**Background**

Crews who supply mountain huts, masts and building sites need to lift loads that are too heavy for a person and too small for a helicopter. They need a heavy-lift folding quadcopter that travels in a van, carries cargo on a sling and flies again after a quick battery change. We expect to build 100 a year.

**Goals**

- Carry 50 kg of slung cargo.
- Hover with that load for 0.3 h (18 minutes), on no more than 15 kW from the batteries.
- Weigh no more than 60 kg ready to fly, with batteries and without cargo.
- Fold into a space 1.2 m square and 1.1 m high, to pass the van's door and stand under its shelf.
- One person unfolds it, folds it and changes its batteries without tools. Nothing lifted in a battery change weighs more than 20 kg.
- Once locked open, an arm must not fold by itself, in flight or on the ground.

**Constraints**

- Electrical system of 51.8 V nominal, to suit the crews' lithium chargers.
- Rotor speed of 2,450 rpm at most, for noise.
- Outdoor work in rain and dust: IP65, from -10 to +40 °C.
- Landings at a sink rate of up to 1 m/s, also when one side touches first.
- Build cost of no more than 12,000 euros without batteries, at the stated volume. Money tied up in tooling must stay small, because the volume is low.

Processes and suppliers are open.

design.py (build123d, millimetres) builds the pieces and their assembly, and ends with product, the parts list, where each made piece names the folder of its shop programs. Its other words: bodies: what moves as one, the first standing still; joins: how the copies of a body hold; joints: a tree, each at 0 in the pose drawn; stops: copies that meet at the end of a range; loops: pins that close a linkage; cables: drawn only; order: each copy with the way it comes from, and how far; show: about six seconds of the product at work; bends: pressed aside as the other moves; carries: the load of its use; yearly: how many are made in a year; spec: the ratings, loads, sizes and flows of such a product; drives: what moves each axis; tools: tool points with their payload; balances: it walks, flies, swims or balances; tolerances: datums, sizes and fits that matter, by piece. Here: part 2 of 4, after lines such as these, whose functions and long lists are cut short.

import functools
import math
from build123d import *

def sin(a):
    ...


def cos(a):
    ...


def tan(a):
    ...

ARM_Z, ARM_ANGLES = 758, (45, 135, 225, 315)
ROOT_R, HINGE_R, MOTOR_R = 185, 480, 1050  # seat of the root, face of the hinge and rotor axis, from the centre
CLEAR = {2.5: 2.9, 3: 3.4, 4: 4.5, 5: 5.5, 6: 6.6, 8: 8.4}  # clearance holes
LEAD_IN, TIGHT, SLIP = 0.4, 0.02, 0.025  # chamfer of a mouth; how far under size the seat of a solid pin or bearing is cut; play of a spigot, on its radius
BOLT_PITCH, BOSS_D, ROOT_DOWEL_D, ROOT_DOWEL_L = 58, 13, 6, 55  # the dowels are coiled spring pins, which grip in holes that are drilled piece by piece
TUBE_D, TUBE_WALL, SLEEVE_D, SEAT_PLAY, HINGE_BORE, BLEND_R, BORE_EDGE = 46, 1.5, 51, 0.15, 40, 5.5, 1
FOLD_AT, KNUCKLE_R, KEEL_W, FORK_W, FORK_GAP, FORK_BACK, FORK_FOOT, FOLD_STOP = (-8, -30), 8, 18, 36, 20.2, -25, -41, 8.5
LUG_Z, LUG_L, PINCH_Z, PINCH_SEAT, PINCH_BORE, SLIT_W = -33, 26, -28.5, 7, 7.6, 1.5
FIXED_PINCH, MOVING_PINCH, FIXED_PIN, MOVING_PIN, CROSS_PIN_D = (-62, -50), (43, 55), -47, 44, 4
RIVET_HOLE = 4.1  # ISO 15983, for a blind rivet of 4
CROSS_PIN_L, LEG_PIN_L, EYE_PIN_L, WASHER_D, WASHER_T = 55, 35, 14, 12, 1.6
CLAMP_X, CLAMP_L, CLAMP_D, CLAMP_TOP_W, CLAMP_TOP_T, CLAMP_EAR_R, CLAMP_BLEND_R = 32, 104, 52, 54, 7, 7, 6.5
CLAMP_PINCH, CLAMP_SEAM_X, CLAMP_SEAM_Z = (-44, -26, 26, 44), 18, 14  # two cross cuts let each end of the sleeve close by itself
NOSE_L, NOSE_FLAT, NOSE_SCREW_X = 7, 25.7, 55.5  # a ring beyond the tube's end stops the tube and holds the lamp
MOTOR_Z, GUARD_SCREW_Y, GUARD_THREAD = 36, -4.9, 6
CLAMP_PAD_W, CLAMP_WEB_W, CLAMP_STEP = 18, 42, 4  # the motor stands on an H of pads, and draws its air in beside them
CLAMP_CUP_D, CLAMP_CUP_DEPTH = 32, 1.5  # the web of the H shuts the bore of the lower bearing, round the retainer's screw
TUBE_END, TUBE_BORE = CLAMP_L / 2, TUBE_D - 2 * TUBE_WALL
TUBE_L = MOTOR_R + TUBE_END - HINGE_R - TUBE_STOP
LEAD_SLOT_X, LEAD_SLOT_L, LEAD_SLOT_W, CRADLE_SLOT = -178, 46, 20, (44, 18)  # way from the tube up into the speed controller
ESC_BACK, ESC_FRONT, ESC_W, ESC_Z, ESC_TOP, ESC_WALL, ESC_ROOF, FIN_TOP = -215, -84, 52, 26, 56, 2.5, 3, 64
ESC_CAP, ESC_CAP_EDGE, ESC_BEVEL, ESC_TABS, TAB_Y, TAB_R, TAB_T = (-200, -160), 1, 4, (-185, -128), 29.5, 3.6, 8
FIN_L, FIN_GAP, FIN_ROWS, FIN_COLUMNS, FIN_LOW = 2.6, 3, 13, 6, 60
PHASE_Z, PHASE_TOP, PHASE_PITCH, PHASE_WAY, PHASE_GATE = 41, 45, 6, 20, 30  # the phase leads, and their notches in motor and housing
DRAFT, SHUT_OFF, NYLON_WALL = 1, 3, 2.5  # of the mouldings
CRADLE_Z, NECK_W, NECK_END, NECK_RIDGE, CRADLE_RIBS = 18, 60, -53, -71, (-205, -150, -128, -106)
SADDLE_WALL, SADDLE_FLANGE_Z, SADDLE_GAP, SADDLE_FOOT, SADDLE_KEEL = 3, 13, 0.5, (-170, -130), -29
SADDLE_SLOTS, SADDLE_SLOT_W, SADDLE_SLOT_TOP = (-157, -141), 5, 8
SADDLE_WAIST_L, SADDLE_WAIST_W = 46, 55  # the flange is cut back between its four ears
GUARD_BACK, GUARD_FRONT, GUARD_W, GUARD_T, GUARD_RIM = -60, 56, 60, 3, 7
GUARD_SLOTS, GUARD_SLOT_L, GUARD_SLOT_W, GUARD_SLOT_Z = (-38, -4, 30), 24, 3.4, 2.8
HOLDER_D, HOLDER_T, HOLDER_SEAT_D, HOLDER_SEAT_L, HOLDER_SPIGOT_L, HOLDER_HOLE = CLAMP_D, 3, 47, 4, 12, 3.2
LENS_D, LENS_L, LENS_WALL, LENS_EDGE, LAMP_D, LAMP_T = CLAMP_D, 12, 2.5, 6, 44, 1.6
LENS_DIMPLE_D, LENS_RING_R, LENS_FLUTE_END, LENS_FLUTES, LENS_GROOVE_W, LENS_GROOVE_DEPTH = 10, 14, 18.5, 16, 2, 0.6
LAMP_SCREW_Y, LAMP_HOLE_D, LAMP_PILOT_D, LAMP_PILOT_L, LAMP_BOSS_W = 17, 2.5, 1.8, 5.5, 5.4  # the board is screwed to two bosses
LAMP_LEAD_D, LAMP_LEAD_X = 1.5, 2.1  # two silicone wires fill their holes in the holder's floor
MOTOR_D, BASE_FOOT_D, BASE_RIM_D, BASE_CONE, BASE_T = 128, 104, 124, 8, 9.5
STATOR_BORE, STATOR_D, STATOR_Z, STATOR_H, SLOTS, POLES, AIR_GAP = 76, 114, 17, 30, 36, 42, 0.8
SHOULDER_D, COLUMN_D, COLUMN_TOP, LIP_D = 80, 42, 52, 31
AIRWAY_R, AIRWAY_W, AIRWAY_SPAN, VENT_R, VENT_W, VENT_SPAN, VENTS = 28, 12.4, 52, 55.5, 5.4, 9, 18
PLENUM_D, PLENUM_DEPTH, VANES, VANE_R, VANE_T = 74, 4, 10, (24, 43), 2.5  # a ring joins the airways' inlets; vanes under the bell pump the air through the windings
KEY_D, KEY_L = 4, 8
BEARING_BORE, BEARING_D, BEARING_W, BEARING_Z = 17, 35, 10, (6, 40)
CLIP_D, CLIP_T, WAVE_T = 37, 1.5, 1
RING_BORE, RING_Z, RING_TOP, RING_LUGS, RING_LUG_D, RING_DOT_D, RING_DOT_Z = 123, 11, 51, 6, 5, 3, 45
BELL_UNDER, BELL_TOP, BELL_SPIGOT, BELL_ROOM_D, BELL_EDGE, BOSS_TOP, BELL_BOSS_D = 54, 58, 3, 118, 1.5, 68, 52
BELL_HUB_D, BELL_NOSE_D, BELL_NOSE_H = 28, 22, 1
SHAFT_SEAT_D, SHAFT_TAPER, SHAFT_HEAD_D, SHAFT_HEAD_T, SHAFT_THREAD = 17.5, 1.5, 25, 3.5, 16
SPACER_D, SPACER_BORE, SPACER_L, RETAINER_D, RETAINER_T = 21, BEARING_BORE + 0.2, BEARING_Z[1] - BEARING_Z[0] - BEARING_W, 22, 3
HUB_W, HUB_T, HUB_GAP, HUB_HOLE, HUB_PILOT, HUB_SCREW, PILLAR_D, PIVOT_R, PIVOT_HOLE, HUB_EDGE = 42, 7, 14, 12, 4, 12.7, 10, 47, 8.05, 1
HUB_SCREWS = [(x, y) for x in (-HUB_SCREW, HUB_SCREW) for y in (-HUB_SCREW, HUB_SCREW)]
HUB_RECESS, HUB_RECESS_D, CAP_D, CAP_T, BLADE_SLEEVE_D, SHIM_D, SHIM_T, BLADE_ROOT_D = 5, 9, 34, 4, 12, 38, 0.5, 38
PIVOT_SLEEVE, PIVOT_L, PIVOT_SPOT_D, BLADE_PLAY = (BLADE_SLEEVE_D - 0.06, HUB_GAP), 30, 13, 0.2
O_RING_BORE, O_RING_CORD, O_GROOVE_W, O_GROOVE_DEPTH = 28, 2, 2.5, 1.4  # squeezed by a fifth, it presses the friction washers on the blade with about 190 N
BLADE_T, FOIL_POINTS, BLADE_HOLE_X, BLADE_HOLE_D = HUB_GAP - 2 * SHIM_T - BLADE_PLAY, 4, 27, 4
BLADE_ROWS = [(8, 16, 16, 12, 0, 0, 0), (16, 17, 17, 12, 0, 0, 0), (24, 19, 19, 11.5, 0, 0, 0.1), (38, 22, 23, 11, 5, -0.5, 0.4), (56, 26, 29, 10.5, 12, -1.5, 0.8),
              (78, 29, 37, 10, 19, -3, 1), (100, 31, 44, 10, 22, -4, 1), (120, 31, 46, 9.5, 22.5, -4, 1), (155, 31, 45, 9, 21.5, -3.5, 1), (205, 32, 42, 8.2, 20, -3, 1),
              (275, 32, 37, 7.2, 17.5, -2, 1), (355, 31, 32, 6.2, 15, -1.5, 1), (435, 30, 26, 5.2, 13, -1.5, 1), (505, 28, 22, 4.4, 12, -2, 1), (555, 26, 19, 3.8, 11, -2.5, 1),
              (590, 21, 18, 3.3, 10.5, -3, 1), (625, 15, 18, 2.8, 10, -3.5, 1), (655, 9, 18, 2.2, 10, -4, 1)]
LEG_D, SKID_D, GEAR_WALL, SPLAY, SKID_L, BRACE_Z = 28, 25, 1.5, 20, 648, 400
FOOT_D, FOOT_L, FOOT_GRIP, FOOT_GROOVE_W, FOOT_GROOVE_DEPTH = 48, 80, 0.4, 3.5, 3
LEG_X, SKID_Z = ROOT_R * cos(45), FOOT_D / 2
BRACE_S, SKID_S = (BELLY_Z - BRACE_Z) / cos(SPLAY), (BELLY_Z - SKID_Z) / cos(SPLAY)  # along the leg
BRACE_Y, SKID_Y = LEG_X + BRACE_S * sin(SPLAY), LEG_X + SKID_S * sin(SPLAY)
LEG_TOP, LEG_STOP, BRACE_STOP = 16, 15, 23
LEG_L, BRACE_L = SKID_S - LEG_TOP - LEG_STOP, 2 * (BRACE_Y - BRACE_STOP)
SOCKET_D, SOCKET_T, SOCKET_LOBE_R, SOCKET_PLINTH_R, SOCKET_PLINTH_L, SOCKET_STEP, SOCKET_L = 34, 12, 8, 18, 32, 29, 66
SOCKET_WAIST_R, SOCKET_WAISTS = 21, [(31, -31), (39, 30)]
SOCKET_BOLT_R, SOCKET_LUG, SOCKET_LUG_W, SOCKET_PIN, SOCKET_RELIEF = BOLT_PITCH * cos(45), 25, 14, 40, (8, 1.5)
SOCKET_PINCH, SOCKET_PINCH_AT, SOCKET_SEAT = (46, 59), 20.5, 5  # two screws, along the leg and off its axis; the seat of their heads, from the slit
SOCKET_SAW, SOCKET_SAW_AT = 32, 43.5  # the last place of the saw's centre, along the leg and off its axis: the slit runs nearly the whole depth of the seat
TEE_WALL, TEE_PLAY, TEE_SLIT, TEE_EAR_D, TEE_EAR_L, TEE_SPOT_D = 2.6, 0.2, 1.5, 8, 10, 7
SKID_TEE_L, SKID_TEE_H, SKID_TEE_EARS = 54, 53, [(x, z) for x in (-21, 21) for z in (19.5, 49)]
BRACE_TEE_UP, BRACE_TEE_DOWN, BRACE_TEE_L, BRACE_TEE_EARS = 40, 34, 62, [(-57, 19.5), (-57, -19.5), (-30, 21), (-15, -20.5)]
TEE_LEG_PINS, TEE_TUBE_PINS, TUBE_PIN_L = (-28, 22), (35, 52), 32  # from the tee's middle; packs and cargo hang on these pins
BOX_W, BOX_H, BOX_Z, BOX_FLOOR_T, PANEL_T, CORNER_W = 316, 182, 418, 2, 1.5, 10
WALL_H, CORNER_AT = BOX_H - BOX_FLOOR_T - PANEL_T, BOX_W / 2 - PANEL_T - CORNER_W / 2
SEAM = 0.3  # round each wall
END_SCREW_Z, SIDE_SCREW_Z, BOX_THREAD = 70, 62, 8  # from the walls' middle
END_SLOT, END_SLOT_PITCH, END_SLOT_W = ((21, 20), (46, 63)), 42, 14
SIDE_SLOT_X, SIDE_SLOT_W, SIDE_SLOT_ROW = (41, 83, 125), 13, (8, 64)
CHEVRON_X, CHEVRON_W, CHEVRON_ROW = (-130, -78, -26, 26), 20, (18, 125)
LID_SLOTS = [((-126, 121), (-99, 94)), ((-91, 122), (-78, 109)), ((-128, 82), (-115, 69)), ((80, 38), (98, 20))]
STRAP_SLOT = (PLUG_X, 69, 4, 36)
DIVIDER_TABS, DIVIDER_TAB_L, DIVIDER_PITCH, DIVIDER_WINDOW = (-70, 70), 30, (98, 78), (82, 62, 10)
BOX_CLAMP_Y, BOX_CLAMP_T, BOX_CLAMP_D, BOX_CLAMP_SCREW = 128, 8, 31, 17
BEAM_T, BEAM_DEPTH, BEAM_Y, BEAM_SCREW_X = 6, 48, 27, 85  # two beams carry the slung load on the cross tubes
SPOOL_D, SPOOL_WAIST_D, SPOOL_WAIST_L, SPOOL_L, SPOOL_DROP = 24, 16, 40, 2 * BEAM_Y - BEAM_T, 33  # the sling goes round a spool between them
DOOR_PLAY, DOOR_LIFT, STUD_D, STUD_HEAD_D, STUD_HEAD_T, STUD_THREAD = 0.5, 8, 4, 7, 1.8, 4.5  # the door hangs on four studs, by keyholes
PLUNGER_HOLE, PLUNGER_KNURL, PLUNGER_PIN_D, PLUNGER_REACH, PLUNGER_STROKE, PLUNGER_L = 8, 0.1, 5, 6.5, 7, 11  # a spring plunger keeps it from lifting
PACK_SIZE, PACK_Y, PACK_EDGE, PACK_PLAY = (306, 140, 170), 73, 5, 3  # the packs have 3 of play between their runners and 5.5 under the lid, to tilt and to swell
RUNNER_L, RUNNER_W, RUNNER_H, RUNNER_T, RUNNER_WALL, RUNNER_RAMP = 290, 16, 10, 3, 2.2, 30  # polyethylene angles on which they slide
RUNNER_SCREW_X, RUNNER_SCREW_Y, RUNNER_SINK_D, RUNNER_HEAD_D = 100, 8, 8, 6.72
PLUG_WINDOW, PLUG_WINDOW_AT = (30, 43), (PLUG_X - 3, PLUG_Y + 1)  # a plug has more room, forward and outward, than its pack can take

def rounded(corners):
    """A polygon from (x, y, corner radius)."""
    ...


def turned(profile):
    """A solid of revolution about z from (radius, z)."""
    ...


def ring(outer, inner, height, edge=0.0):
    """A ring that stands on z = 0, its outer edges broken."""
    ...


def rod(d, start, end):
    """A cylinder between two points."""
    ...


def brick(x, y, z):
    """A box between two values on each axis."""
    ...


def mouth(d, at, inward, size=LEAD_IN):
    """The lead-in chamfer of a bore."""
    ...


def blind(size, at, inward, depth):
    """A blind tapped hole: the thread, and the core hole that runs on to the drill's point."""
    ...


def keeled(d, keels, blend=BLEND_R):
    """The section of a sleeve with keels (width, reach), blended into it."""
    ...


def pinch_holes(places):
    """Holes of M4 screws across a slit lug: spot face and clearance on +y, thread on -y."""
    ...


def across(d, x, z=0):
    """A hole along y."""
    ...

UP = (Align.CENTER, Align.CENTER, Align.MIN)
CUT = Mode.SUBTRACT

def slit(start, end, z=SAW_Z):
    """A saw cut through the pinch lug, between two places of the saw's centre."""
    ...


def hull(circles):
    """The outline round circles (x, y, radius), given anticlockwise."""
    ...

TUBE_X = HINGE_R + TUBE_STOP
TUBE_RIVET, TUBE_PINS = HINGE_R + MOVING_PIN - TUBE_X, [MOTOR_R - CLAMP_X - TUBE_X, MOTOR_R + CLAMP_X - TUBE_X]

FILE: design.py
def tube(d, wall, length):
    """Stock carbon tube, along x."""
    with BuildPart() as part:
        with BuildSketch(Plane.YZ):
            Circle(d / 2)
            Circle(d / 2 - wall, mode=CUT)
        extrude(amount=length)
    return part.part


def make_arm_tube():
    with BuildPart() as arm:
        add(tube(TUBE_D, TUBE_WALL, TUBE_L))
        add([across(RIVET_HOLE, TUBE_RIVET), *[across(CROSS_PIN_D, x) for x in TUBE_PINS]], mode=CUT)
        with BuildSketch():
            with Locations((MOTOR_R + LEAD_SLOT_X - TUBE_X, 0)):
                SlotOverall(LEAD_SLOT_L, LEAD_SLOT_W)
        extrude(amount=TUBE_D, mode=CUT)
    return arm.part


# ================================================================ pod
def make_motor_clamp():
    """One sleeve carries the motor on one face. The tube stops in its nose, and two pins set it level before it is pinched."""
    nose_end = TUBE_END + NOSE_L
    with BuildPart() as clamp:
        with BuildSketch(Plane.YZ):
            add(keeled(CLAMP_D, [(KEEL_W, LUG_Z)], CLAMP_BLEND_R))
            with Locations((0, MOTOR_Z - CLAMP_TOP_T / 2)):
                Rectangle(2 * (CLAMP_X + CLAMP_EAR_R), CLAMP_TOP_T)
            waist_z = MOTOR_Z - CLAMP_TOP_T - CLAMP_BLEND_R
            waist_y = math.sqrt((CLAMP_D / 2 + CLAMP_BLEND_R) ** 2 - waist_z ** 2)
            Polygon((0, 0), (waist_y, waist_z), (waist_y, MOTOR_Z), (-waist_y, MOTOR_Z), (-waist_y, waist_z), align=None)
            with Locations((waist_y, waist_z), (-waist_y, waist_z)):
                Circle(CLAMP_BLEND_R, mode=CUT)
        extrude(amount=CLAMP_L / 2, both=True)
        with BuildSketch() as top:
            Rectangle(CLAMP_L + 2, CLAMP_TOP_W)
            with GridLocations(2 * CLAMP_X, 0, 2, 1):
                SlotCenterToCenter(2 * CLAMP_X, 2 * CLAMP_EAR_R, rotation=90)
            fillet([v for v in top.vertices() if abs(abs(v.Y) - CLAMP_TOP_W / 2) < 0.01 and abs(v.X) < TUBE_END], 4.5)
        extrude(amount=CLAMP_D, both=True, mode=Mode.INTERSECT)
        with BuildSketch(Plane.XY.offset(MOTOR_Z)):
            Rectangle(2 * CLAMP_L, 2 * CLAMP_TOP_W)
            Rectangle(2 * CLAMP_X + CLAMP_PAD_W, 2 * CLAMP_TOP_W, mode=CUT)
            with GridLocations(0, CLAMP_WEB_W + CLAMP_TOP_W, 1, 2):
                RectangleRounded(2 * CLAMP_X - CLAMP_PAD_W, CLAMP_TOP_W, 4.5)
        extrude(amount=-CLAMP_STEP, mode=CUT)
        add(rod(CLAMP_CUP_D, (0, 0, MOTOR_Z), (0, 0, MOTOR_Z - CLAMP_CUP_DEPTH)), mode=CUT)
        add(rod(CLAMP_D, (TUBE_END, 0, 0), (nose_end, 0, 0)))
        with Locations(*[(TUBE_END + NOSE_L, s * (NOSE_FLAT + NOSE_L / 2), 0) for s in (-1, 1)]):
            Box(2 * NOSE_L, NOSE_L, CLAMP_D, mode=CUT)
        add([rod(TUBE_D + SEAT_PLAY, (-TUBE_END, 0, 0), (TUBE_END, 0, 0)), mouth(TUBE_D + SEAT_PLAY, (-TUBE_END, 0, 0), (1, 0, 0)),
             rod(TUBE_BORE, (0, 0, 0), (nose_end, 0, 0)), mouth(TUBE_BORE, (nose_end, 0, 0), (-1, 0, 0))], mode=CUT)
        add(brick((-CLAMP_L, CLAMP_L), (-SLIT_W / 2, SLIT_W / 2), (LUG_Z, 0)), mode=CUT)
        with GridLocations(2 * CLAMP_SEAM_X, 0, 2, 1), Locations((0, 0, CLAMP_SEAM_Z)):
            Box(SLIT_W, 2 * CLAMP_D, CLAMP_D, align=(Align.CENTER, Align.CENTER, Align.MAX), mode=CUT)
        add([rod(CLEAR[5], (x, y, MOTOR_Z - CLAMP_TOP_T), (x, y, MOTOR_Z)) for x, y in MOTOR_SCREWS], mode=CUT)
        for x in (-CLAMP_X, CLAMP_X):
            add([across(CROSS_PIN_D, x), blind(3, (x, GUARD_SCREW_Y, LUG_Z), (0, 0, 1), GUARD_THREAD)], mode=CUT)
        add([across(3, NOSE_SCREW_X), *pinch_holes(CLAMP_PINCH)], mode=CUT)
    return clamp.part


ESC_MID, ESC_L = (ESC_BACK + ESC_FRONT) / 2, ESC_FRONT - ESC_BACK
ESC_SCREWS = [(x, y) for x in ESC_TABS for y in (-TAB_Y, TAB_Y)]
FIN_W = (ESC_W - (FIN_COLUMNS - 1) * FIN_GAP) / FIN_COLUMNS
FIN_X = [ESC_CAP[1] + FIN_GAP + FIN_L / 2 + k * (FIN_L + FIN_GAP) for k in range(FIN_ROWS)]
FIN_Y = [(k - (FIN_COLUMNS - 1) / 2) * (FIN_W + FIN_GAP) for k in range(FIN_COLUMNS)]


def esc_outline():
    with BuildSketch() as shape:
        with Locations((ESC_MID, 0)):
            RectangleRounded(ESC_L, ESC_W, 3)
        with Locations(*[(x, 0) for x in ESC_TABS]):
            SlotCenterToCenter(2 * TAB_Y, 2 * TAB_R, rotation=90)
        fillet([v for v in shape.vertices() if abs(abs(v.Y) - ESC_W / 2) < 0.01 and abs(v.X - ESC_MID) < ESC_L / 2 - 5], 3.2)
    return shape.sketch


def make_esc_housing():
    """Heat sink and case of the speed controller, open underneath; the potted power stage and its plugs are sealed by themselves."""
    with BuildPart() as housing:
        extrude(Pos(0, 0, ESC_Z) * esc_outline(), TAB_T)
        with BuildSketch(Plane.XY.offset(ESC_Z)):
            with Locations((ESC_MID, 0)):
                RectangleRounded(ESC_L, ESC_W, 3)
        extrude(amount=ESC_TOP - ESC_Z)
        with BuildSketch(Plane.XZ):
            with Locations((ESC_BACK, ESC_TOP)):
                Rectangle(ESC_BEVEL / cos(45), ESC_BEVEL / cos(45), rotation=45)
        extrude(amount=ESC_W, both=True, mode=CUT)
        add(brick(ESC_CAP, (-ESC_W / 2, ESC_W / 2), (ESC_TOP, FIN_TOP)))
        chamfer(housing.faces().sort_by(Axis.Z)[-1].edges(), ESC_CAP_EDGE)
        with Locations(*[(x, y, ESC_TOP) for x in FIN_X for y in FIN_Y]):
            Box(FIN_L, FIN_W, FIN_TOP - ESC_TOP, align=UP)
        with Locations(*[(ESC_CAP[0] - FIN_GAP - FIN_L, y, ESC_TOP) for y in FIN_Y]):
            Box(2 * FIN_L, FIN_W, FIN_LOW - ESC_TOP, align=UP)
        with BuildSketch(Plane.XY.offset(ESC_Z)):
            with Locations((ESC_MID, 0)):
                RectangleRounded(ESC_L - 2 * ESC_WALL, ESC_W - 2 * ESC_WALL, 5.5)
        extrude(amount=ESC_TOP - ESC_ROOF - ESC_Z, mode=CUT)
        add(brick((ESC_FRONT - 10, ESC_FRONT), (-PHASE_GATE / 2, PHASE_GATE / 2), (ESC_Z, PHASE_TOP)), mode=CUT)
        add([rod(3, (x, y, ESC_Z), (x, y, ESC_Z + TAB_T)) for x, y in ESC_SCREWS], mode=CUT)
    return housing.part


def neck(inset):
    """The hood over the phase leads, open toward the housing and the motor."""
    rise, slope, end = ESC_TOP - CRADLE_Z, (ESC_TOP - MOTOR_Z - 4) / (NECK_END - NECK_RIDGE), NECK_END + inset
    with BuildPart() as hood:
        with BuildSketch(Plane.XZ):
            Polygon((ESC_FRONT, CRADLE_Z), (end, CRADLE_Z), (end - 1, ESC_TOP - slope * (end - 1 - NECK_RIDGE) - 1.4 * inset),
                    (NECK_RIDGE - 0.4 * inset / slope, ESC_TOP - inset), (ESC_FRONT + (rise - inset) * tan(SHUT_OFF), ESC_TOP - inset), align=None)
        extrude(amount=NECK_W, both=True)
        with BuildSketch(Plane.YZ):
            with Locations((0, CRADLE_Z)):
                Trapezoid(NECK_W - 2 * inset, rise, 90 - SHUT_OFF, align=(Align.CENTER, Align.MIN))
        extrude(amount=ESC_BACK, mode=Mode.INTERSECT)
    return hood.part


def cradle_room():
    """The underside of the cradle: pockets between its ribs, the tube's seat and the way under the neck."""
    walls = [ESC_BACK + NYLON_WALL / 2, *CRADLE_RIBS, ESC_FRONT - NYLON_WALL / 2]
    with BuildPart() as room:
        with BuildSketch(Plane.XY.offset(CRADLE_Z)):
            for a, b in zip(walls, walls[1:]):
                with Locations(((a + b) / 2, 0)):
                    RectangleRounded(b - a - NYLON_WALL + 0.5, ESC_W - 2 * NYLON_WALL, 2)
        extrude(amount=ESC_Z - NYLON_WALL - CRADLE_Z, taper=DRAFT)
        add([rod(TUBE_D, (ESC_BACK - 5, 0, 0), (NECK_END, 0, 0)), neck(NYLON_WALL)])
    return room.part


def make_esc_cradle():
    """Floor of the speed controller, seated on the tube by its ribs; its neck covers the phase leads."""
    with BuildPart() as cradle:
        with BuildSketch(Plane.XY.offset(CRADLE_Z)):
            add(esc_outline())
            with Locations((ESC_FRONT, 0)):
                Rectangle(2 * NYLON_WALL, NECK_W)
        extrude(amount=ESC_Z - CRADLE_Z, taper=DRAFT)
        add(neck(0))
        add(Pos(0, 0, MOTOR_Z) * turned([(0, -0.5), (BASE_FOOT_D / 2 + 0.5, -0.5), (MOTOR_D / 2 + 2, 5), (MOTOR_D / 2 + 5, BOSS_TOP), (0, BOSS_TOP)]), mode=CUT)
        add(cradle_room(), mode=CUT)
        with BuildSketch(Plane.XY.offset(ESC_Z)):
            with Locations((LEAD_SLOT_X, 0)):
                SlotOverall(*CRADLE_SLOT)  # locates the power stage, and keeps its leads off the edge of the tube's slot
            with Locations(*ESC_SCREWS):
                Circle(CLEAR[3] / 2)
        extrude(amount=-ESC_Z, mode=CUT)
    return cradle.part


SADDLE_TOP = CRADLE_Z - SADDLE_GAP


def trough(radius):
    """Round the tube below, its sides opening upward."""
    reach = radius / cos(SHUT_OFF) + SADDLE_TOP * tan(SHUT_OFF)
    return hull([(0, 0, radius), (reach, SADDLE_TOP, 0), (-reach, SADDLE_TOP, 0)]) & Pos(0, SADDLE_TOP - TUBE_D) * Rectangle(2 * TUBE_D, 2 * TUBE_D, mode=Mode.PRIVATE)


def keel_pocket():
    """Cores the saddle's keel out from the tube's side"""
    with BuildPart() as pocket:
        with BuildSketch(Plane.XY.offset(SADDLE_KEEL + SADDLE_WALL)):
            with Locations((sum(SADDLE_FOOT) / 2, 0)):
                RectangleRounded(SADDLE_FOOT[1] - SADDLE_FOOT[0] - SADDLE_WALL, KEEL_W - 2 * SADDLE_WALL - 1, 2)
        extrude(amount=2 * SADDLE_WALL, taper=-SHUT_OFF)
    return pocket.part


def make_esc_saddle():
    """Slotted strap that draws the speed controller down on the tube."""
    back, front, lean = ESC_TABS[0] - TAB_R - 1, ESC_TABS[1] + TAB_R + 1, (SADDLE_TOP - SADDLE_FLANGE_Z) * tan(DRAFT)
    with BuildPart() as saddle:
        with BuildSketch(Plane.YZ.offset(back)):
            add(trough(TUBE_D / 2 + SADDLE_WALL))
            for width, top, depth in ((KEEL_W, 0, -SADDLE_KEEL), (2 * (TAB_Y + TAB_R), SADDLE_TOP, SADDLE_TOP - SADDLE_FLANGE_Z)):
                with Locations((0, top)):
                    Trapezoid(width, depth, 90 - DRAFT, rotation=180, align=(Align.CENTER, Align.MIN))
            add(trough(TUBE_D / 2), mode=CUT)
        extrude(amount=front - back)
        with BuildSketch(Plane.XZ):
            Polygon((back, SADDLE_TOP), (back + lean, SADDLE_FLANGE_Z), (SADDLE_FOOT[0], SADDLE_KEEL), (SADDLE_FOOT[1], SADDLE_KEEL), (front - lean, SADDLE_FLANGE_Z), (front, SADDLE_TOP), align=None)
        extrude(amount=ESC_W, both=True, mode=Mode.INTERSECT)
        with BuildSketch(Plane.XY.offset(SADDLE_TOP)):
            with Locations(*[(sum(ESC_TABS) / 2, s * SADDLE_WAIST_W) for s in (-1, 1)]):
                RectangleRounded(SADDLE_WAIST_L, SADDLE_WAIST_W, TAB_R)
        extrude(amount=-SADDLE_TOP, taper=-DRAFT, mode=CUT)
        add(keel_pocket(), mode=CUT)
        for x in SADDLE_SLOTS:
            slot = hull([(x, SADDLE_KEEL - 5, SADDLE_SLOT_W / 2 + 0.6), (x, SADDLE_SLOT_TOP - SADDLE_SLOT_W / 2, SADDLE_SLOT_W / 2)])
            for s in (-1, 1):
                extrude(Plane.XZ.offset(s * (KEEL_W / 2 + 3)) * slot, KEEL_W, dir=(0, -s, sin(DRAFT)), mode=CUT)
        with Locations(*ESC_SCREWS):
            Cylinder(CLEAR[3] / 2, ESC_W, mode=CUT)
        with Locations(*[(x, y, SADDLE_FLANGE_Z) for x, y in ESC_SCREWS]):
            Cone(3.4, 3.1, 2 * SADDLE_FLANGE_Z, align=(Align.CENTER, Align.CENTER, Align.MAX), mode=CUT)
    return saddle.part


GUARD_TOP = LUG_Z + GUARD_RIM


def guard_room():
    """The inside of the guard, open at both ends."""
    with BuildPart() as room:
        with BuildSketch(Plane.XY.offset(LUG_Z)):
            with Locations((GUARD_FRONT - NYLON_WALL - 70, 0)):
                RectangleRounded(140, GUARD_W - 2 * GUARD_T, 11.5)
            with Locations((GUARD_FRONT, 0)):
                Rectangle(KEEL_W, 2 * KEEL_W)
        extrude(amount=GUARD_RIM, taper=-SHUT_OFF)
    return room.part


def guard_slots(side):
    with BuildPart() as slots:
        with BuildSketch(Plane.XZ.offset(-side * (GUARD_W / 2 - GUARD_T - 1))):
            with Locations(*[(x, LUG_Z + GUARD_SLOT_Z) for x in GUARD_SLOTS]):
                SlotOverall(GUARD_SLOT_L, GUARD_SLOT_W)
        extrude(amount=-side * 10)
    return slots.part

def make_pod_guard():
    """Skid under the lug of the motor clamp."""
    with BuildPart() as guard:
        with BuildSketch(Plane.XY.offset(GUARD_TOP)):
            add(rounded([(GUARD_BACK, -GUARD_W / 2, 4), (GUARD_FRONT, -GUARD_W / 2, 14), (GUARD_FRONT, GUARD_W / 2, 14), (GUARD_BACK, GUARD_W / 2, 4)]))
        extrude(amount=-GUARD_T - GUARD_RIM, taper=DRAFT)
        chamfer(guard.faces().sort_by(Axis.Z)[0].edges(), 2)
        add([guard_room(), guard_slots(1), guard_slots(-1)], mode=CUT)
        add([brick((GUARD_BACK - 10, GUARD_BACK + 4), (y - 3, y + 3), (LUG_Z - GUARD_T, LUG_Z)) for y in (-GUARD_W / 2 + 7, GUARD_W / 2 - 7)])
        with Locations(*[(x, GUARD_SCREW_Y, LUG_Z) for x in (-CLAMP_X, CLAMP_X)]):
            Cylinder(CLEAR[3] / 2, 2 * GUARD_T, mode=CUT)
    return guard.part


HOLDER_SPIGOT_R, HOLDER_FACE, HOLDER_HOLE_Z = TUBE_BORE / 2 - 0.2, HOLDER_T + HOLDER_SEAT_L, NOSE_SCREW_X - TUBE_END - NOSE_L


def holder_moulding():
    r, seat, lean = HOLDER_SPIGOT_R, HOLDER_SEAT_D / 2 - 0.1, tan(DRAFT) * 0.6
    tip, cup = r - HOLDER_SPIGOT_L * lean, seat - NYLON_WALL + 0.5
    with BuildPart() as holder:
        add(turned([(0, 0), (r - NYLON_WALL, 0), (r - NYLON_WALL + 0.3, -HOLDER_SPIGOT_L), (tip - 0.8, -HOLDER_SPIGOT_L), (tip, 0.8 - HOLDER_SPIGOT_L), (r, 0), (HOLDER_D / 2, 0), (HOLDER_D / 2 - 0.15, HOLDER_T),
                    (seat, HOLDER_T), (seat - 0.05, HOLDER_FACE), (cup + 0.2, HOLDER_FACE), (cup, NYLON_WALL), (0, NYLON_WALL)]))
        with BuildSketch(Plane.XY.offset(NYLON_WALL)):
            with Locations(*[(0, s * (LAMP_SCREW_Y + seat - 3.5) / 2) for s in (-1, 1)]):
                SlotCenterToCenter(seat - 3.5 - LAMP_SCREW_Y, LAMP_BOSS_W, rotation=90)
        extrude(amount=HOLDER_FACE - NYLON_WALL, taper=DRAFT)
        add([rod(LAMP_PILOT_D, (0, y, HOLDER_FACE - LAMP_PILOT_L), (0, y, HOLDER_FACE)) for y in (-LAMP_SCREW_Y, LAMP_SCREW_Y)], mode=CUT)
        with Locations((-LAMP_LEAD_X, 0), (LAMP_LEAD_X, 0)):
            Cylinder(LAMP_LEAD_D / 2, NYLON_WALL, align=UP, mode=CUT)
    return holder.part


def make_lamp_holder():
    """Plugs the nose of the motor clamp, whose two side screws reach into it; z points out of the tube."""
    with BuildPart() as holder:
        add(holder_moulding())
        add(across(HOLDER_HOLE, 0, HOLDER_HOLE_Z), mode=CUT)
    return holder.part


def make_lamp_lens():
    with BuildPart() as lens:
        Cylinder(LENS_D / 2, LENS_L, align=UP)
        fillet(lens.edges().sort_by(Axis.Z)[-1], LENS_EDGE)
        with BuildPart(mode=CUT) as room:
            Cylinder(HOLDER_SEAT_D / 2, LENS_L - LENS_WALL, align=UP)
            fillet(room.edges().sort_by(Axis.Z)[-1], LENS_EDGE - LENS_WALL)
        with BuildSketch(Plane.XY.offset(LENS_L)):
            with PolarLocations((LENS_RING_R + LENS_FLUTE_END) / 2, LENS_FLUTES):
                Rectangle(LENS_FLUTE_END - LENS_RING_R, LENS_GROOVE_W)
            with PolarLocations(LENS_FLUTE_END, LENS_FLUTES):
                Circle(LENS_GROOVE_W / 2)
            Circle(LENS_RING_R + LENS_GROOVE_W / 2)
            Circle(LENS_RING_R - LENS_GROOVE_W / 2, mode=CUT)
            Circle(LENS_DIMPLE_D / 2)
        extrude(amount=-LENS_GROOVE_DEPTH, mode=CUT)
    return lens.part


def make_lamp_board():
    with BuildPart() as board:
        Cylinder(LAMP_D / 2, LAMP_T, align=UP)
        with Locations((0, -LAMP_SCREW_Y), (0, LAMP_SCREW_Y)):
            Hole(LAMP_HOLE_D / 2)
    return board.part


# ================================================================ motor
MOTOR_SCREWS = [(x, y) for x in (-CLAMP_X, CLAMP_X) for y in (-CLAMP_X, CLAMP_X)]
STATOR_TOP, CLIP_Z = STATOR_Z + STATOR_H, BEARING_Z[0] - WAVE_T - CLIP_T
BASE_OUTSIDE = [(BASE_FOOT_D / 2, 0), (BASE_RIM_D / 2, BASE_CONE), (BASE_RIM_D / 2, BASE_T), (SHOULDER_D / 2, BASE_T), (SHOULDER_D / 2, STATOR_Z),
                (STATOR_BORE / 2 - SLIP, STATOR_Z), (STATOR_BORE / 2 - SLIP, STATOR_TOP - LEAD_IN), (STATOR_BORE / 2 - SLIP - LEAD_IN, STATOR_TOP),
                (COLUMN_D / 2, STATOR_TOP), (COLUMN_D / 2, COLUMN_TOP)]
BASE_INSIDE = [(LIP_D / 2, COLUMN_TOP), (LIP_D / 2, BEARING_Z[1] + BEARING_W), ((BEARING_D - TIGHT) / 2, BEARING_Z[1] + BEARING_W),
               ((BEARING_D - TIGHT) / 2, BEARING_Z[1]), (BEARING_D / 2, BEARING_Z[1] - 1), (BEARING_D / 2, CLIP_Z + CLIP_T),
               (CLIP_D / 2, CLIP_Z + CLIP_T), (CLIP_D / 2, CLIP_Z - 0.1), (BEARING_D / 2, CLIP_Z - 0.1), (BEARING_D / 2, LEAD_IN), (BEARING_D / 2 + LEAD_IN, 0)]


def kidneys(radius, width, span, angles):
    with BuildSketch() as slots:
        for angle in angles:
            SlotArc(Edge.make_circle(radius, start_angle=angle - span / 2, end_angle=angle + span / 2), width)
    return slots.sketch


def make_motor_base():
    """Vented cone with the stator's seat; both bearings sit in one bore, under a lip that takes the lift.
    The upper one is pressed in with retaining compound, so that it stays fast in the warm base."""
    with BuildPart() as base:
        add(turned(BASE_OUTSIDE + BASE_INSIDE))
        add(ring(PLENUM_D, 2 * AIRWAY_R - AIRWAY_W, PLENUM_DEPTH), mode=CUT)
        extrude(kidneys(AIRWAY_R, AIRWAY_W, AIRWAY_SPAN, ARM_ANGLES), COLUMN_TOP, dir=(0, 0, 1), mode=CUT)
        extrude(kidneys(VENT_R, VENT_W, VENT_SPAN, [180 + k * 360 / VENTS for k in range(2, VENTS - 1)]), BASE_T, dir=(0, 0, 1), mode=CUT)
        with BuildSketch():
            with Locations((-SHOULDER_D / 2 - 2 - 20, 0)):
                RectangleRounded(40, PHASE_WAY, 5.5)
            with Locations(*MOTOR_SCREWS):
                Circle(2.5)
        extrude(amount=BASE_T, mode=CUT)
        add(rod(KEY_D, (STATOR_BORE / 2, 0, STATOR_TOP - KEY_L), (STATOR_BORE / 2, 0, STATOR_TOP)), mode=CUT)
    return base.part


def make_stator():
    """Bought wound: the stack with its pole shoes, and a coil on each tooth."""
    with BuildPart() as stator:
        with BuildSketch():
            Circle(STATOR_D / 2)
            with PolarLocations(STATOR_D / 2, SLOTS, 180 / SLOTS):
                Rectangle(25, 2, mode=CUT)
            Circle(STATOR_BORE / 2, mode=CUT)
        extrude(amount=STATOR_H)
        with PolarLocations(STATOR_D / 2 - 7.5, SLOTS), Locations((0, 0, STATOR_H / 2)):
            Box(10.5, 5.4, STATOR_H + 10)
        add(rod(KEY_D, (STATOR_BORE / 2, 0, STATOR_H - KEY_L), (STATOR_BORE / 2, 0, STATOR_H)), mode=CUT)
    return stator.part


def make_magnet_ring():
    """Bought with its magnets bonded in; six lugs drive the bell."""
    with BuildPart() as rotor:
        add(ring(MOTOR_D, RING_BORE, BELL_TOP - BELL_EDGE - RING_Z))
        with BuildSketch(Plane.XY.offset(RING_TOP - RING_Z)):
            Circle(MOTOR_D)
            with PolarLocations(MOTOR_D / 2, RING_LUGS):
                Circle(RING_LUG_D / 2 - 0.05, mode=CUT)
        extrude(amount=BELL_TOP, mode=CUT)
        with BuildSketch(Plane.XY.offset(STATOR_Z - RING_Z)):
            Circle(RING_BORE / 2 + 0.5)
            Circle(STATOR_D / 2 + AIR_GAP, mode=CUT)
            with PolarLocations(RING_BORE / 2, POLES):
                Rectangle(10, 1.2, mode=CUT)
        extrude(amount=STATOR_H)
        with PolarLocations(MOTOR_D / 2, RING_LUGS), Locations((0, 0, RING_DOT_Z - RING_Z)):
            Cylinder(RING_DOT_D / 2, 2, rotation=(0, 90, 0), mode=CUT)
    return rotor.part


BELL_RIM, NOSE_Z = RING_TOP - BELL_SPIGOT, BEARING_Z[1] + BEARING_W
BELL_UNDERSIDE = [(BELL_NOSE_D / 2, NOSE_Z), (BELL_NOSE_D / 2, NOSE_Z + BELL_NOSE_H), (BELL_HUB_D / 2, NOSE_Z + BELL_NOSE_H), (BELL_HUB_D / 2, BELL_UNDER), (BELL_ROOM_D / 2, BELL_UNDER),
                  (BELL_ROOM_D / 2, BELL_RIM)]
BELL_SEAT = [(RING_BORE / 2 - SLIP - LEAD_IN, BELL_RIM), (RING_BORE / 2 - SLIP, BELL_RIM + LEAD_IN), (RING_BORE / 2 - SLIP, RING_TOP), (MOTOR_D / 2, RING_TOP)]
BELL_UPSIDE = [(MOTOR_D / 2, BELL_TOP - BELL_EDGE), (MOTOR_D / 2 - BELL_EDGE, BELL_TOP), (BELL_BOSS_D / 2 + 2, BELL_TOP), (BELL_BOSS_D / 2, BELL_TOP + 2), (BELL_BOSS_D / 2, BOSS_TOP)]
BELL_INSIDE = [(SHAFT_SEAT_D / 2 + LEAD_IN, BOSS_TOP), (SHAFT_SEAT_D / 2, BOSS_TOP - LEAD_IN), (SHAFT_SEAT_D / 2, NOSE_Z)]


def make_motor_bell():
    """Its hub reaches down to the upper bearing. The vanes draw air up through the base, and drive it down through the windings and out of the vents."""
    with BuildPart() as bell:
        add(turned(BELL_UNDERSIDE + BELL_SEAT + BELL_UPSIDE + BELL_INSIDE))
        with BuildSketch(Plane.XY.offset(BELL_RIM)):
            with PolarLocations(sum(VANE_R) / 2, VANES):
                SlotOverall(VANE_R[1] - VANE_R[0], VANE_T)
        extrude(amount=BELL_UNDER - BELL_RIM)
        with PolarLocations(MOTOR_D / 2, RING_LUGS), Locations((0, 0, RING_TOP)):
            Cylinder(RING_LUG_D / 2, BOSS_TOP, align=UP, mode=CUT)
        with Locations(*HUB_SCREWS):
            Cylinder(2.5, BOSS_TOP, align=UP, mode=CUT)
    return bell.part


SHAFT_END, SHAFT_TOP = BEARING_Z[0] + 0.5, BOSS_TOP + SHAFT_HEAD_T
SHAFT_SEATS = [(BEARING_BORE / 2 - LEAD_IN, SHAFT_END), (BEARING_BORE / 2, SHAFT_END + LEAD_IN), (BEARING_BORE / 2, NOSE_Z + 0.5), (SHAFT_SEAT_D / 2 + TIGHT, NOSE_Z + 0.5 + SHAFT_TAPER),
               (SHAFT_SEAT_D / 2 + TIGHT, BOSS_TOP)]
SHAFT_HEAD = [(SHAFT_HEAD_D / 2 - SLIP, BOSS_TOP), (SHAFT_HEAD_D / 2 - SLIP, SHAFT_TOP - LEAD_IN), (SHAFT_HEAD_D / 2 - SLIP - LEAD_IN, SHAFT_TOP)]


def make_motor_shaft():
    """Without a shoulder, and 0.04 tight in the bell. The retainer's screw clamps bell, inner rings and spacer under its head, which also centres the hub."""
    with BuildPart() as shaft:
        add(turned([(0, SHAFT_END), *SHAFT_SEATS, *SHAFT_HEAD, (0, SHAFT_TOP)]))
        add(blind(6, (0, 0, SHAFT_END), (0, 0, 1), SHAFT_THREAD), mode=CUT)
    return shaft.part


def make_bearing_spacer():
    return ring(SPACER_D, SPACER_BORE, SPACER_L)


def make_retainer():
    return ring(RETAINER_D, CLEAR[6], RETAINER_T)


# ================================================================ propeller
PIVOT_HOLES, O_RING_R = [(-PIVOT_R, 0), (PIVOT_R, 0)], (O_RING_BORE + O_RING_CORD) / 2


def hub_plate(outer):
    """One of the two plates, chamfered round its lower (0) or upper (-1) face."""
    with BuildPart() as plate:
        with BuildSketch():
            SlotCenterToCenter(2 * PIVOT_R, HUB_W)
        extrude(amount=HUB_T)
        chamfer(plate.faces().sort_by(Axis.Z)[outer].edges(), HUB_EDGE)
        Hole(HUB_HOLE / 2)
        with Locations(*PIVOT_HOLES):
            Hole(PIVOT_HOLE / 2)
    return plate.part


def make_hub():
    with BuildPart() as hub:
        add(hub_plate(0))
        with Locations(*[(x, y, HUB_T) for x, y in HUB_SCREWS]):
            Cylinder(PILLAR_D / 2, HUB_GAP, align=UP)
            Hole(CLEAR[5] / 2)
        Cylinder(SHAFT_HEAD_D / 2, HUB_PILOT, align=UP, mode=CUT)
        with Locations(*PIVOT_HOLES):
            Cylinder(PIVOT_SPOT_D / 2, WASHER_T, align=UP, mode=CUT)
    return hub.part


def make_hub_cover():
    with BuildPart() as cover:
        add(hub_plate(-1))
        with Locations(*[(x, y, HUB_T) for x, y in HUB_SCREWS]):
            CounterBoreHole(CLEAR[5] / 2, HUB_RECESS_D / 2, HUB_RECESS)
        with Locations(*PIVOT_HOLES):
            add(ring(2 * O_RING_R + O_GROOVE_W, 2 * O_RING_R - O_GROOVE_W, O_GROOVE_DEPTH), mode=CUT)
    return cover.part


CAP_OUTSIDE = [(CAP_D / 2, 0), (CAP_D / 2, CAP_T - 2), (CAP_D / 2 - 3, CAP_T)]


def make_blade_cap():
    return turned([(PIVOT_HOLE / 2, 0), *CAP_OUTSIDE, (PIVOT_HOLE / 2, CAP_T)])


def make_blade_sleeve():
    """The blade turns on it; the shoulder screw is tightened home, and clamps it between the plates"""
    return ring(PIVOT_SLEEVE[0], PIVOT_HOLE, PIVOT_SLEEVE[1], LEAD_IN)


def make_friction_washer():
    return ring(SHIM_D, BLADE_SLEEVE_D + 0.3, SHIM_T)


def blade_section(x, lead, trail, thick, angle, height, foil):
    """A section across the blade, its leading edge toward +y."""
    chord, points = (lead + trail) / cos(angle), []
    for k in range(-FOIL_POINTS, FOIL_POINTS + 1):
        root = k / FOIL_POINTS
        u = root ** 2  # share of the chord, from the leading edge
        oval, wing = root * (2 - 1.45 * u), root * (2.5 - 2.5 * u + 0.8 / thick)
        rise = thick / 2 * (foil * wing + (1 - foil) * oval) + foil * 0.12 * chord * u * (1 - u)
        ahead = chord * (0.5 - u)
        points.append((x, (lead - trail) / 2 + ahead * cos(angle) - rise * sin(angle), height + ahead * sin(angle) + rise * cos(angle)))
    skin = Edge.make_spline(points, parameters=list(range(len(points))))
    return Face(Wire([skin, Edge.make_line(points[-1], points[0])]))


@functools.cache
def make_ccw_blade():
    """Bought carbon blade; the origin is its pivot."""
    with BuildPart() as blade:
        loft([blade_section(*row) for row in BLADE_ROWS])
        Cylinder(BLADE_ROOT_D / 2, BLADE_T)
        Hole(BLADE_SLEEVE_D / 2, BLADE_T)
        with Locations((BLADE_HOLE_X, 0)):
            Hole(BLADE_HOLE_D / 2, BLADE_T)
    return blade.part


def make_cw_blade():
    with BuildPart() as blade:
        mirror(make_ccw_blade(), Plane.XZ)
    return blade.part


# ================================================================ landing gear; +y points outward
LEG = Rot(SPLAY, 0, 0)  # the leg runs down along -z of this


def down_leg(s, inward=0.0):
    return (LEG * Pos(0, -inward, -s)).position


SOCKET_BOLTS = [(SOCKET_BOLT_R * cos(a), SOCKET_BOLT_R * sin(a)) for a in (0, 90, 180, 270)]
SOCKET_RELIEFS = [(s * SOCKET_BOLT_R / 2, SOCKET_BOLT_R / 2) for s in (-1, 1)]  # for the end of a root's dowel
SOCKET_SEATS = [down_leg(s, SOCKET_PINCH_AT) + Vector(SOCKET_SEAT, 0, 0) for s in SOCKET_PINCH]


def make_leg_socket():
    """Four-lobed flange under the root, whose bolts screw into it, and a slit socket that two screws close on the leg."""
    with BuildPart() as socket:
        with BuildSketch():
            with Locations((0, SOCKET_PLINTH_L / 2)):
                SlotCenterToCenter(SOCKET_PLINTH_L, 2 * SOCKET_PLINTH_R, rotation=90)
        extrude(amount=-SOCKET_L)
        split(bisect_by=Plane(LEG * Pos(0, 0, -SOCKET_STEP)), keep=Keep.TOP)
        with BuildSketch():
            add(hull([(x, y, SOCKET_LOBE_R) for x, y in SOCKET_BOLTS]))
            with Locations(*[(s * x, y) for s in (-1, 1) for x, y in SOCKET_WAISTS]):
                Circle(SOCKET_WAIST_R, mode=CUT)
            with Locations((0, SOCKET_WAISTS[1][1])):
                Rectangle(BOLT_PITCH, BOLT_PITCH, align=(Align.CENTER, Align.MIN), mode=CUT)
        extrude(amount=-SOCKET_T)
        extrude(LEG * Pos(0, 0, -SOCKET_STEP) * keeled(SOCKET_D, [(SOCKET_LUG_W, -SOCKET_LUG)]), SOCKET_STEP - SOCKET_L)
        add([rod(LEG_D + SEAT_PLAY, down_leg(LEG_TOP), down_leg(SOCKET_L)), mouth(LEG_D + SEAT_PLAY, down_leg(SOCKET_L), down_leg(-1))], mode=CUT)
        add(Plane((0, 0, 0), x_dir=down_leg(1), z_dir=down_leg(0, -1)) * slit(SOCKET_SAW, SOCKET_L, -SOCKET_SAW_AT), mode=CUT)
        pin, side = down_leg(SOCKET_PIN), Vector(SOCKET_D, 0, 0)
        for seat in SOCKET_SEATS:
            add([rod(4, seat, seat - side), rod(CLEAR[4], seat, seat - Vector(SOCKET_SEAT, 0, 0)), rod(PINCH_BORE, seat, seat + side)], mode=CUT)
        add(rod(CROSS_PIN_D, pin - side, pin + side), mode=CUT)
        with Locations(*SOCKET_RELIEFS):
            Cylinder(SOCKET_RELIEF[0] / 2, 2 * SOCKET_RELIEF[1], mode=CUT)
        with Locations(*SOCKET_BOLTS):
            Cylinder(3, 2 * SOCKET_STEP, mode=CUT)
    return socket.part


LEG_HOLES = [s - LEG_TOP for s in (SOCKET_PIN, *[BRACE_S + s for s in TEE_LEG_PINS])]
CROSS_TUBE_HOLES = [BRACE_L / 2 + side * (BRACE_Y - y) for side in (-1, 1) for y in TEE_TUBE_PINS]


def make_leg():
    with BuildPart() as leg:
        add(tube(LEG_D, GEAR_WALL, LEG_L))
        add([across(CROSS_PIN_D, x) for x in LEG_HOLES], mode=CUT)
    return leg.part


def make_cross_tube():
    with BuildPart() as cross:
        add(tube(SKID_D, GEAR_WALL, BRACE_L))
        add([across(CROSS_PIN_D, x) for x in CROSS_TUBE_HOLES], mode=CUT)
    return cross.part


def make_skid():
    return tube(SKID_D, GEAR_WALL, SKID_L)


def brace_tee_casting(stock):
    """The tee without slit and cross holes; stock is left on the diameter of both seats."""
    leg_od, tube_od = LEG_D + TEE_PLAY + 2 * TEE_WALL, SKID_D + TEE_PLAY + 2 * TEE_WALL
    with BuildPart() as tee:
        add([rod(leg_od, down_leg(-BRACE_TEE_UP), down_leg(BRACE_TEE_DOWN)), rod(tube_od, (0, 0, 0), (0, -BRACE_TEE_L, 0))])
        with BuildSketch(Plane.YZ):
            with Locations(*BRACE_TEE_EARS):
                Circle(TEE_EAR_D / 2)
            with Locations(*[(y, z - math.copysign(TEE_EAR_D / 2, z)) for y, z in BRACE_TEE_EARS]):
                Rectangle(TEE_EAR_D, TEE_EAR_D)
        extrude(amount=TEE_EAR_L / 2, both=True)
        add([rod(LEG_D + TEE_PLAY - stock, down_leg(-SOCKET_L), down_leg(SOCKET_L)), rod(SKID_D + TEE_PLAY - stock, (0, -BRACE_STOP, 0), (0, -BRACE_TEE_L, 0)),
             rod(SKID_D - 2 * GEAR_WALL, (0, 0, 0), (0, -BRACE_STOP, 0))], mode=CUT)
        add([rod(TEE_SPOT_D, (s * TEE_EAR_L / 2, y, z), (s * LEG_D, y, z)) for y, z in BRACE_TEE_EARS for s in (-1, 1)], mode=CUT)
    return tee.part


TEE_PINS = [down_leg(s) for s in TEE_LEG_PINS] + [Vector(0, -y, 0) for y in TEE_TUBE_PINS]


def make_brace_tee():
    """Wraps round the leg, and is slit through the cross tube's socket. Packs and cargo hang on it, and it ties the legs together."""
    with BuildPart() as tee:
        add(brace_tee_casting(0))
        add(LEG * brick((-TEE_SLIT / 2, TEE_SLIT / 2), (-100, 0), (-100, 100)), mode=CUT)
        add([mouth(LEG_D + TEE_PLAY, down_leg(-BRACE_TEE_UP), down_leg(1)), mouth(SKID_D + TEE_PLAY, (0, -BRACE_TEE_L, 0), (0, 1, 0))], mode=CUT)
        add([rod(CROSS_PIN_D, at - Vector(LEG_D, 0, 0), at + Vector(LEG_D, 0, 0)) for at in TEE_PINS], mode=CUT)
        add([rod(CLEAR[3], (-LEG_D, y, z), (LEG_D, y, z)) for y, z in BRACE_TEE_EARS], mode=CUT)
    return tee.part


def make_skid_tee():
    """Wraps round the skid, and is slit through the leg's socket."""
    leg_od, tube_od = LEG_D + TEE_PLAY + 2 * TEE_WALL, SKID_D + TEE_PLAY + 2 * TEE_WALL
    with BuildPart() as tee:
        add([rod(tube_od, (-SKID_TEE_L / 2, 0, 0), (SKID_TEE_L / 2, 0, 0)), Solid.make_cone(tube_od / 2 - 0.5, leg_od / 2, 10), rod(leg_od, (0, 0, 10), (0, 0, SKID_TEE_H))])
        with BuildSketch(Plane.XZ):
            with Locations(*SKID_TEE_EARS):
                Circle(TEE_EAR_D / 2)
            with Locations(*[(0, z) for x, z in SKID_TEE_EARS if x > 0]):
                Rectangle(2 * SKID_TEE_EARS[-1][0], TEE_EAR_D)
        extrude(amount=TEE_EAR_L / 2, both=True)
        add([rod(SKID_D + TEE_PLAY, (-SKID_TEE_L, 0, 0), (SKID_TEE_L, 0, 0)), rod(LEG_D + TEE_PLAY, (0, 0, LEG_STOP), (0, 0, SKID_TEE_H)),
             brick((-SKID_TEE_L, SKID_TEE_L), (-TEE_SLIT / 2, TEE_SLIT / 2), (0, SKID_TEE_H))], mode=CUT)
        add([mouth(LEG_D + TEE_PLAY, (0, 0, SKID_TEE_H), (0, 0, -1)), *[mouth(SKID_D + TEE_PLAY, (s * SKID_TEE_L / 2, 0, 0), (-s, 0, 0)) for s in (-1, 1)]], mode=CUT)
        for x, z in SKID_TEE_EARS:
            add([across(CLEAR[3], x, z), *[rod(TEE_SPOT_D, (x, s * TEE_EAR_L / 2, z), (x, s * LEG_D, z)) for s in (-1, 1)]], mode=CUT)
    return tee.part


def make_foot():
    """Rubber sleeve with two grooves, pushed on the skid."""
    with BuildPart() as foot:
        with BuildSketch(Plane.XZ) as section:
            with Locations(((FOOT_D + SKID_D - FOOT_GRIP) / 4, FOOT_L / 2)):
                Rectangle((FOOT_D - SKID_D + FOOT_GRIP) / 2, FOOT_L)
            with Locations(*[(FOOT_D / 2, FOOT_L * k / 3) for k in (1, 2)]):
                SlotOverall(2 * FOOT_GROOVE_DEPTH, FOOT_GROOVE_W, mode=CUT)
            fillet([v for v in section.vertices() if v.X > FOOT_D / 2 - 0.01], 1.2)
        revolve(axis=Axis.Z)
    return foot.part


CORNERS = [(x, y) for x in (-CORNER_AT, CORNER_AT) for y in (-CORNER_AT, CORNER_AT)]
BOX_SCREWS = [(s * LEG_X + d, y) for s in (-1, 1) for y in (-BOX_CLAMP_Y, BOX_CLAMP_Y) for d in (-BOX_CLAMP_SCREW, BOX_CLAMP_SCREW)]
BEAM_SCREWS = [(x, y) for y in (-BEAM_Y, BEAM_Y) for x in (-BEAM_SCREW_X, BEAM_SCREW_X)]
END_HOLES = [(x, z) for x in (-CORNER_AT, CORNER_AT) for z in (-END_SCREW_Z, END_SCREW_Z)]
RUNNERS = [Pos(0, y - s * (PACK_SIZE[1] / 2 + RUNNER_WALL + PACK_PLAY * (s * y < 0))) * Rot(0, 0, 90 - 90 * s) for y in (-PACK_Y, PACK_Y) for s in (1, -1)]
RUNNER_HOLES = [(-RUNNER_SCREW_X, RUNNER_SCREW_Y), (RUNNER_SCREW_X, RUNNER_SCREW_Y)]
RUNNER_TAPS = [tuple((place * Pos(at)).position)[:2] for place in RUNNERS for at in RUNNER_HOLES]


def slant(x, width, row, lean):
    """A slot at 45 degrees between two heights, from x at the first."""
    shift = lean * (row[1] - row[0])
    return rounded([(x - width / 2, row[0], 1), (x + width / 2, row[0], 1), (x + shift + width / 2, row[1], 1), (x + shift - width / 2, row[1], 1)])


def slot_between(a, b, width):
    return Pos((a[0] + b[0]) / 2, (a[1] + b[1]) / 2) * SlotCenterToCenter(math.dist(a, b), width, math.degrees(math.atan2(b[1] - a[1], b[0] - a[0])), mode=Mode.PRIVATE)


def panel(length, width, thickness, openings, holes, mirrors):
    """A flat panel; its openings repeat in the mirror planes."""
    with BuildPart() as part:
        with BuildSketch():
            RectangleRounded(length, width, 1)
            for plane in mirrors:
                openings = openings + [shape.mirror(plane) for shape in openings]
            for shape in openings:
                add(shape, mode=CUT)
            with Locations(*holes):
                Circle(CLEAR[3] / 2, mode=CUT)
        extrude(amount=thickness, dir=(0, 0, 1))
    return part.part


def tab_slots():
    return [Pos(x, 0) * Rectangle(DIVIDER_TAB_L + 0.4, PANEL_T + 0.2, mode=Mode.PRIVATE) for x in DIVIDER_TABS]


def make_box_floor():
    slots = [slant(-x - 10, CHEVRON_W, (CHEVRON_ROW[0], CHEVRON_ROW[1] - 12), -1) for x in CHEVRON_X] + tab_slots()
    with BuildPart() as floor:
        add(panel(BOX_W, BOX_W, BOX_FLOOR_T, slots, CORNERS + BOX_SCREWS + BEAM_SCREWS, [Plane.XZ]))
        with Locations(*RUNNER_TAPS):
            Hole(1.5)
    return floor.part


def make_box_lid():
    """It stops short at the back, where the door lifts past it."""
    slots = [slant(x, CHEVRON_W, CHEVRON_ROW, 1) for x in CHEVRON_X] + [slot_between(a, b, END_SLOT_W) for a, b in LID_SLOTS]
    slots += [Pos(*STRAP_SLOT[:2]) * RectangleRounded(*STRAP_SLOT[2:], 1.5), Pos(*PLUG_WINDOW_AT) * RectangleRounded(*PLUG_WINDOW, 4), *tab_slots()]
    with BuildPart() as lid:
        add(panel(BOX_W, BOX_W, PANEL_T, slots, CORNERS, [Plane.XZ]))
        split(bisect_by=Plane.YZ.offset(BOX_W / 2 - PANEL_T), keep=Keep.BOTTOM)
    return lid.part


def make_box_end():
    """The front wall."""
    slots = [slot_between(*[(x + k * END_SLOT_PITCH, y) for x, y in END_SLOT], END_SLOT_W) for k in range(3)]
    slots.append(rounded([(0, 46, 1.5), (15, 70, 1.5), (-15, 70, 1.5)]))
    return panel(BOX_W, WALL_H - 2 * SEAM, PANEL_T, slots, END_HOLES, [Plane.XZ, Plane.YZ])

def make_box_door():
    """The same wall with keyholes: with its plunger pulled it lifts, and comes off the studs"""
    wall = make_box_end()
    with BuildPart() as door:
        add(wall)
        with BuildSketch():
            with Locations(*[(x, y - DOOR_LIFT) for x, y in END_HOLES]):
                Circle(STUD_HEAD_D / 2 + SEAM)
            with Locations(*[(x, y - (DOOR_LIFT + SEAM / 2) / 2) for x, y in END_HOLES]):
                SlotCenterToCenter(DOOR_LIFT - SEAM / 2, STUD_D + SEAM, rotation=90)
            Circle(PLUNGER_HOLE / 2)
        extrude(amount=PANEL_T, mode=CUT)
    return door.part


def make_box_side():
    low, high = SIDE_SLOT_ROW
    slots = [slant(x, SIDE_SLOT_W, (low, min(high, low + x - SIDE_SLOT_W)), -1) for x in SIDE_SLOT_X]
    slots += [rounded([(140, high, 1.5), (108, high, 1.5), (140, high - 32, 1.5)]), rounded([(7, low, 1), (20, low, 1), (7, low + 13, 1)])]
    return panel(BOX_W - 2 * (PANEL_T + SEAM), WALL_H - 2 * SEAM, PANEL_T, slots, [(x, z) for x in (-CORNER_AT, CORNER_AT) for z in (-SIDE_SCREW_Z, SIDE_SCREW_Z)], [Plane.XZ, Plane.YZ])


def make_box_divider():
    """Stands between the packs, on tabs in floor and lid; the door's plunger enters its notch, and either end may be at the back."""
    with BuildPart() as divider:
        with BuildSketch():
            Rectangle(BOX_W - 2 * PANEL_T - 1, WALL_H)
            with Locations((0, WALL_H / 2)):
                Rectangle(BOX_W, 2 * SEAM, mode=CUT)
            with Locations(*[(x, 0) for x in DIVIDER_TABS]):
                Rectangle(DIVIDER_TAB_L, WALL_H + 2 * PANEL_T)
            with Locations(*[(s * (BOX_W / 2 - PANEL_T), 0) for s in (-1, 1)]):
                RectangleRounded(2 * PLUNGER_STROKE, PLUNGER_PIN_D + 2 * DOOR_PLAY, 1, mode=CUT)
            with GridLocations(*DIVIDER_PITCH, 3, 2):
                RectangleRounded(*DIVIDER_WINDOW, mode=CUT)
        extrude(amount=PANEL_T)
    return divider.part


def make_corner_post():
    """Square bar in each corner of the box"""
    with BuildPart() as post:
        Box(CORNER_W, CORNER_W, WALL_H)
        for s in (-1, 1):
            add([rod(3, (-CORNER_W, 0, s * END_SCREW_Z), (CORNER_W, 0, s * END_SCREW_Z)), across(3, 0, s * SIDE_SCREW_Z), blind(3, (0, 0, s * WALL_H / 2), (0, 0, -s), BOX_THREAD)], mode=CUT)
    return post.part


BOX_LIFT, BOX_CLAMP_SLIT = BOX_Z - BRACE_Z, (10, 2)  # height and width of the slit


def make_box_clamp():
    """A ring on the cross tube; the screw on +x draws its slit shut. The tube runs along y."""
    with BuildPart() as clamp:
        with BuildSketch(Plane.XZ) as section:
            Circle(BOX_CLAMP_D / 2)
            with Locations((0, (BOX_LIFT + 2) / 2)):
                RectangleRounded(2 * BOX_CLAMP_SCREW + 8, BOX_LIFT - 2, 1)
            fillet([v for v in section.vertices() if abs(math.hypot(v.X, v.Y) - BOX_CLAMP_D / 2) < 0.01 and v.Y > 1], 3.2)
            Circle((SKID_D + SEAT_PLAY) / 2, mode=CUT)
            with Locations((BOX_CLAMP_SCREW, BOX_CLAMP_SLIT[0])):
                Rectangle(2 * BOX_CLAMP_SCREW, BOX_CLAMP_SLIT[1], mode=CUT)
        extrude(amount=BOX_CLAMP_T / 2, both=True)
        add([rod(3, (s * BOX_CLAMP_SCREW, 0, -BOX_LIFT), (s * BOX_CLAMP_SCREW, 0, BOX_LIFT)) for s in (-1, 1)], mode=CUT)
        add(rod(CLEAR[3], (BOX_CLAMP_SCREW, 0, BOX_CLAMP_SLIT[0]), (BOX_CLAMP_SCREW, 0, BOX_LIFT)), mode=CUT)
    return clamp.part


def make_cargo_beam():
    """Lies on both cross tubes; two of them, bolted to the spool, stand against a load that swings. y = 0 is the box's underside"""
    end, seat = LEG_X + 10, LEG_X - 16
    with BuildPart() as beam:
        with BuildSketch():
            add(rounded([(-end, 0, 1), (-end, -BOX_LIFT + 6, 1), (-seat, -BOX_LIFT, 3), (-22, -BEAM_DEPTH, 30), (22, -BEAM_DEPTH, 30), (seat, -BOX_LIFT, 3), (end, -BOX_LIFT + 6, 1), (end, 0, 1)]))
            with Locations((-LEG_X, -BOX_LIFT), (LEG_X, -BOX_LIFT)):
                Circle(SKID_D / 2, mode=CUT)
            with Locations((0, -SPOOL_DROP)):
                Circle(CLEAR[8] / 2, mode=CUT)
            for s in (-1, 1):
                add(slot_between((s * 28, -22), (s * 64, -17), 14), mode=CUT)
        extrude(amount=BEAM_T)
        add([blind(3, (x, 0, BEAM_T / 2), (0, -1, 0), BOX_THREAD) for x in (-BEAM_SCREW_X, BEAM_SCREW_X)], mode=CUT)
    return beam.part


SPOOL_SAG = (SPOOL_D - SPOOL_WAIST_D) / 2
SPOOL_WAIST_R = (SPOOL_WAIST_L ** 2 / 4 + SPOOL_SAG ** 2) / (2 * SPOOL_SAG)


def make_sling_spool():
    """Its waist keeps the sling in the middle and off all edges"""
    with BuildPart() as spool:
        with BuildSketch(Plane.XZ):
            with Locations(((SPOOL_D + CLEAR[8]) / 4, 0)):
                Rectangle((SPOOL_D - CLEAR[8]) / 2, SPOOL_L)
            with Locations((SPOOL_WAIST_D / 2 + SPOOL_WAIST_R, 0)):
                Circle(SPOOL_WAIST_R, mode=CUT)
        revolve(axis=Axis.Z)
    return spool.part


RUNNER_SECTION = [(0, 0), (RUNNER_W, 0), (RUNNER_W, RUNNER_T), (RUNNER_WALL, RUNNER_T), (RUNNER_WALL, RUNNER_H), (0, RUNNER_H)]
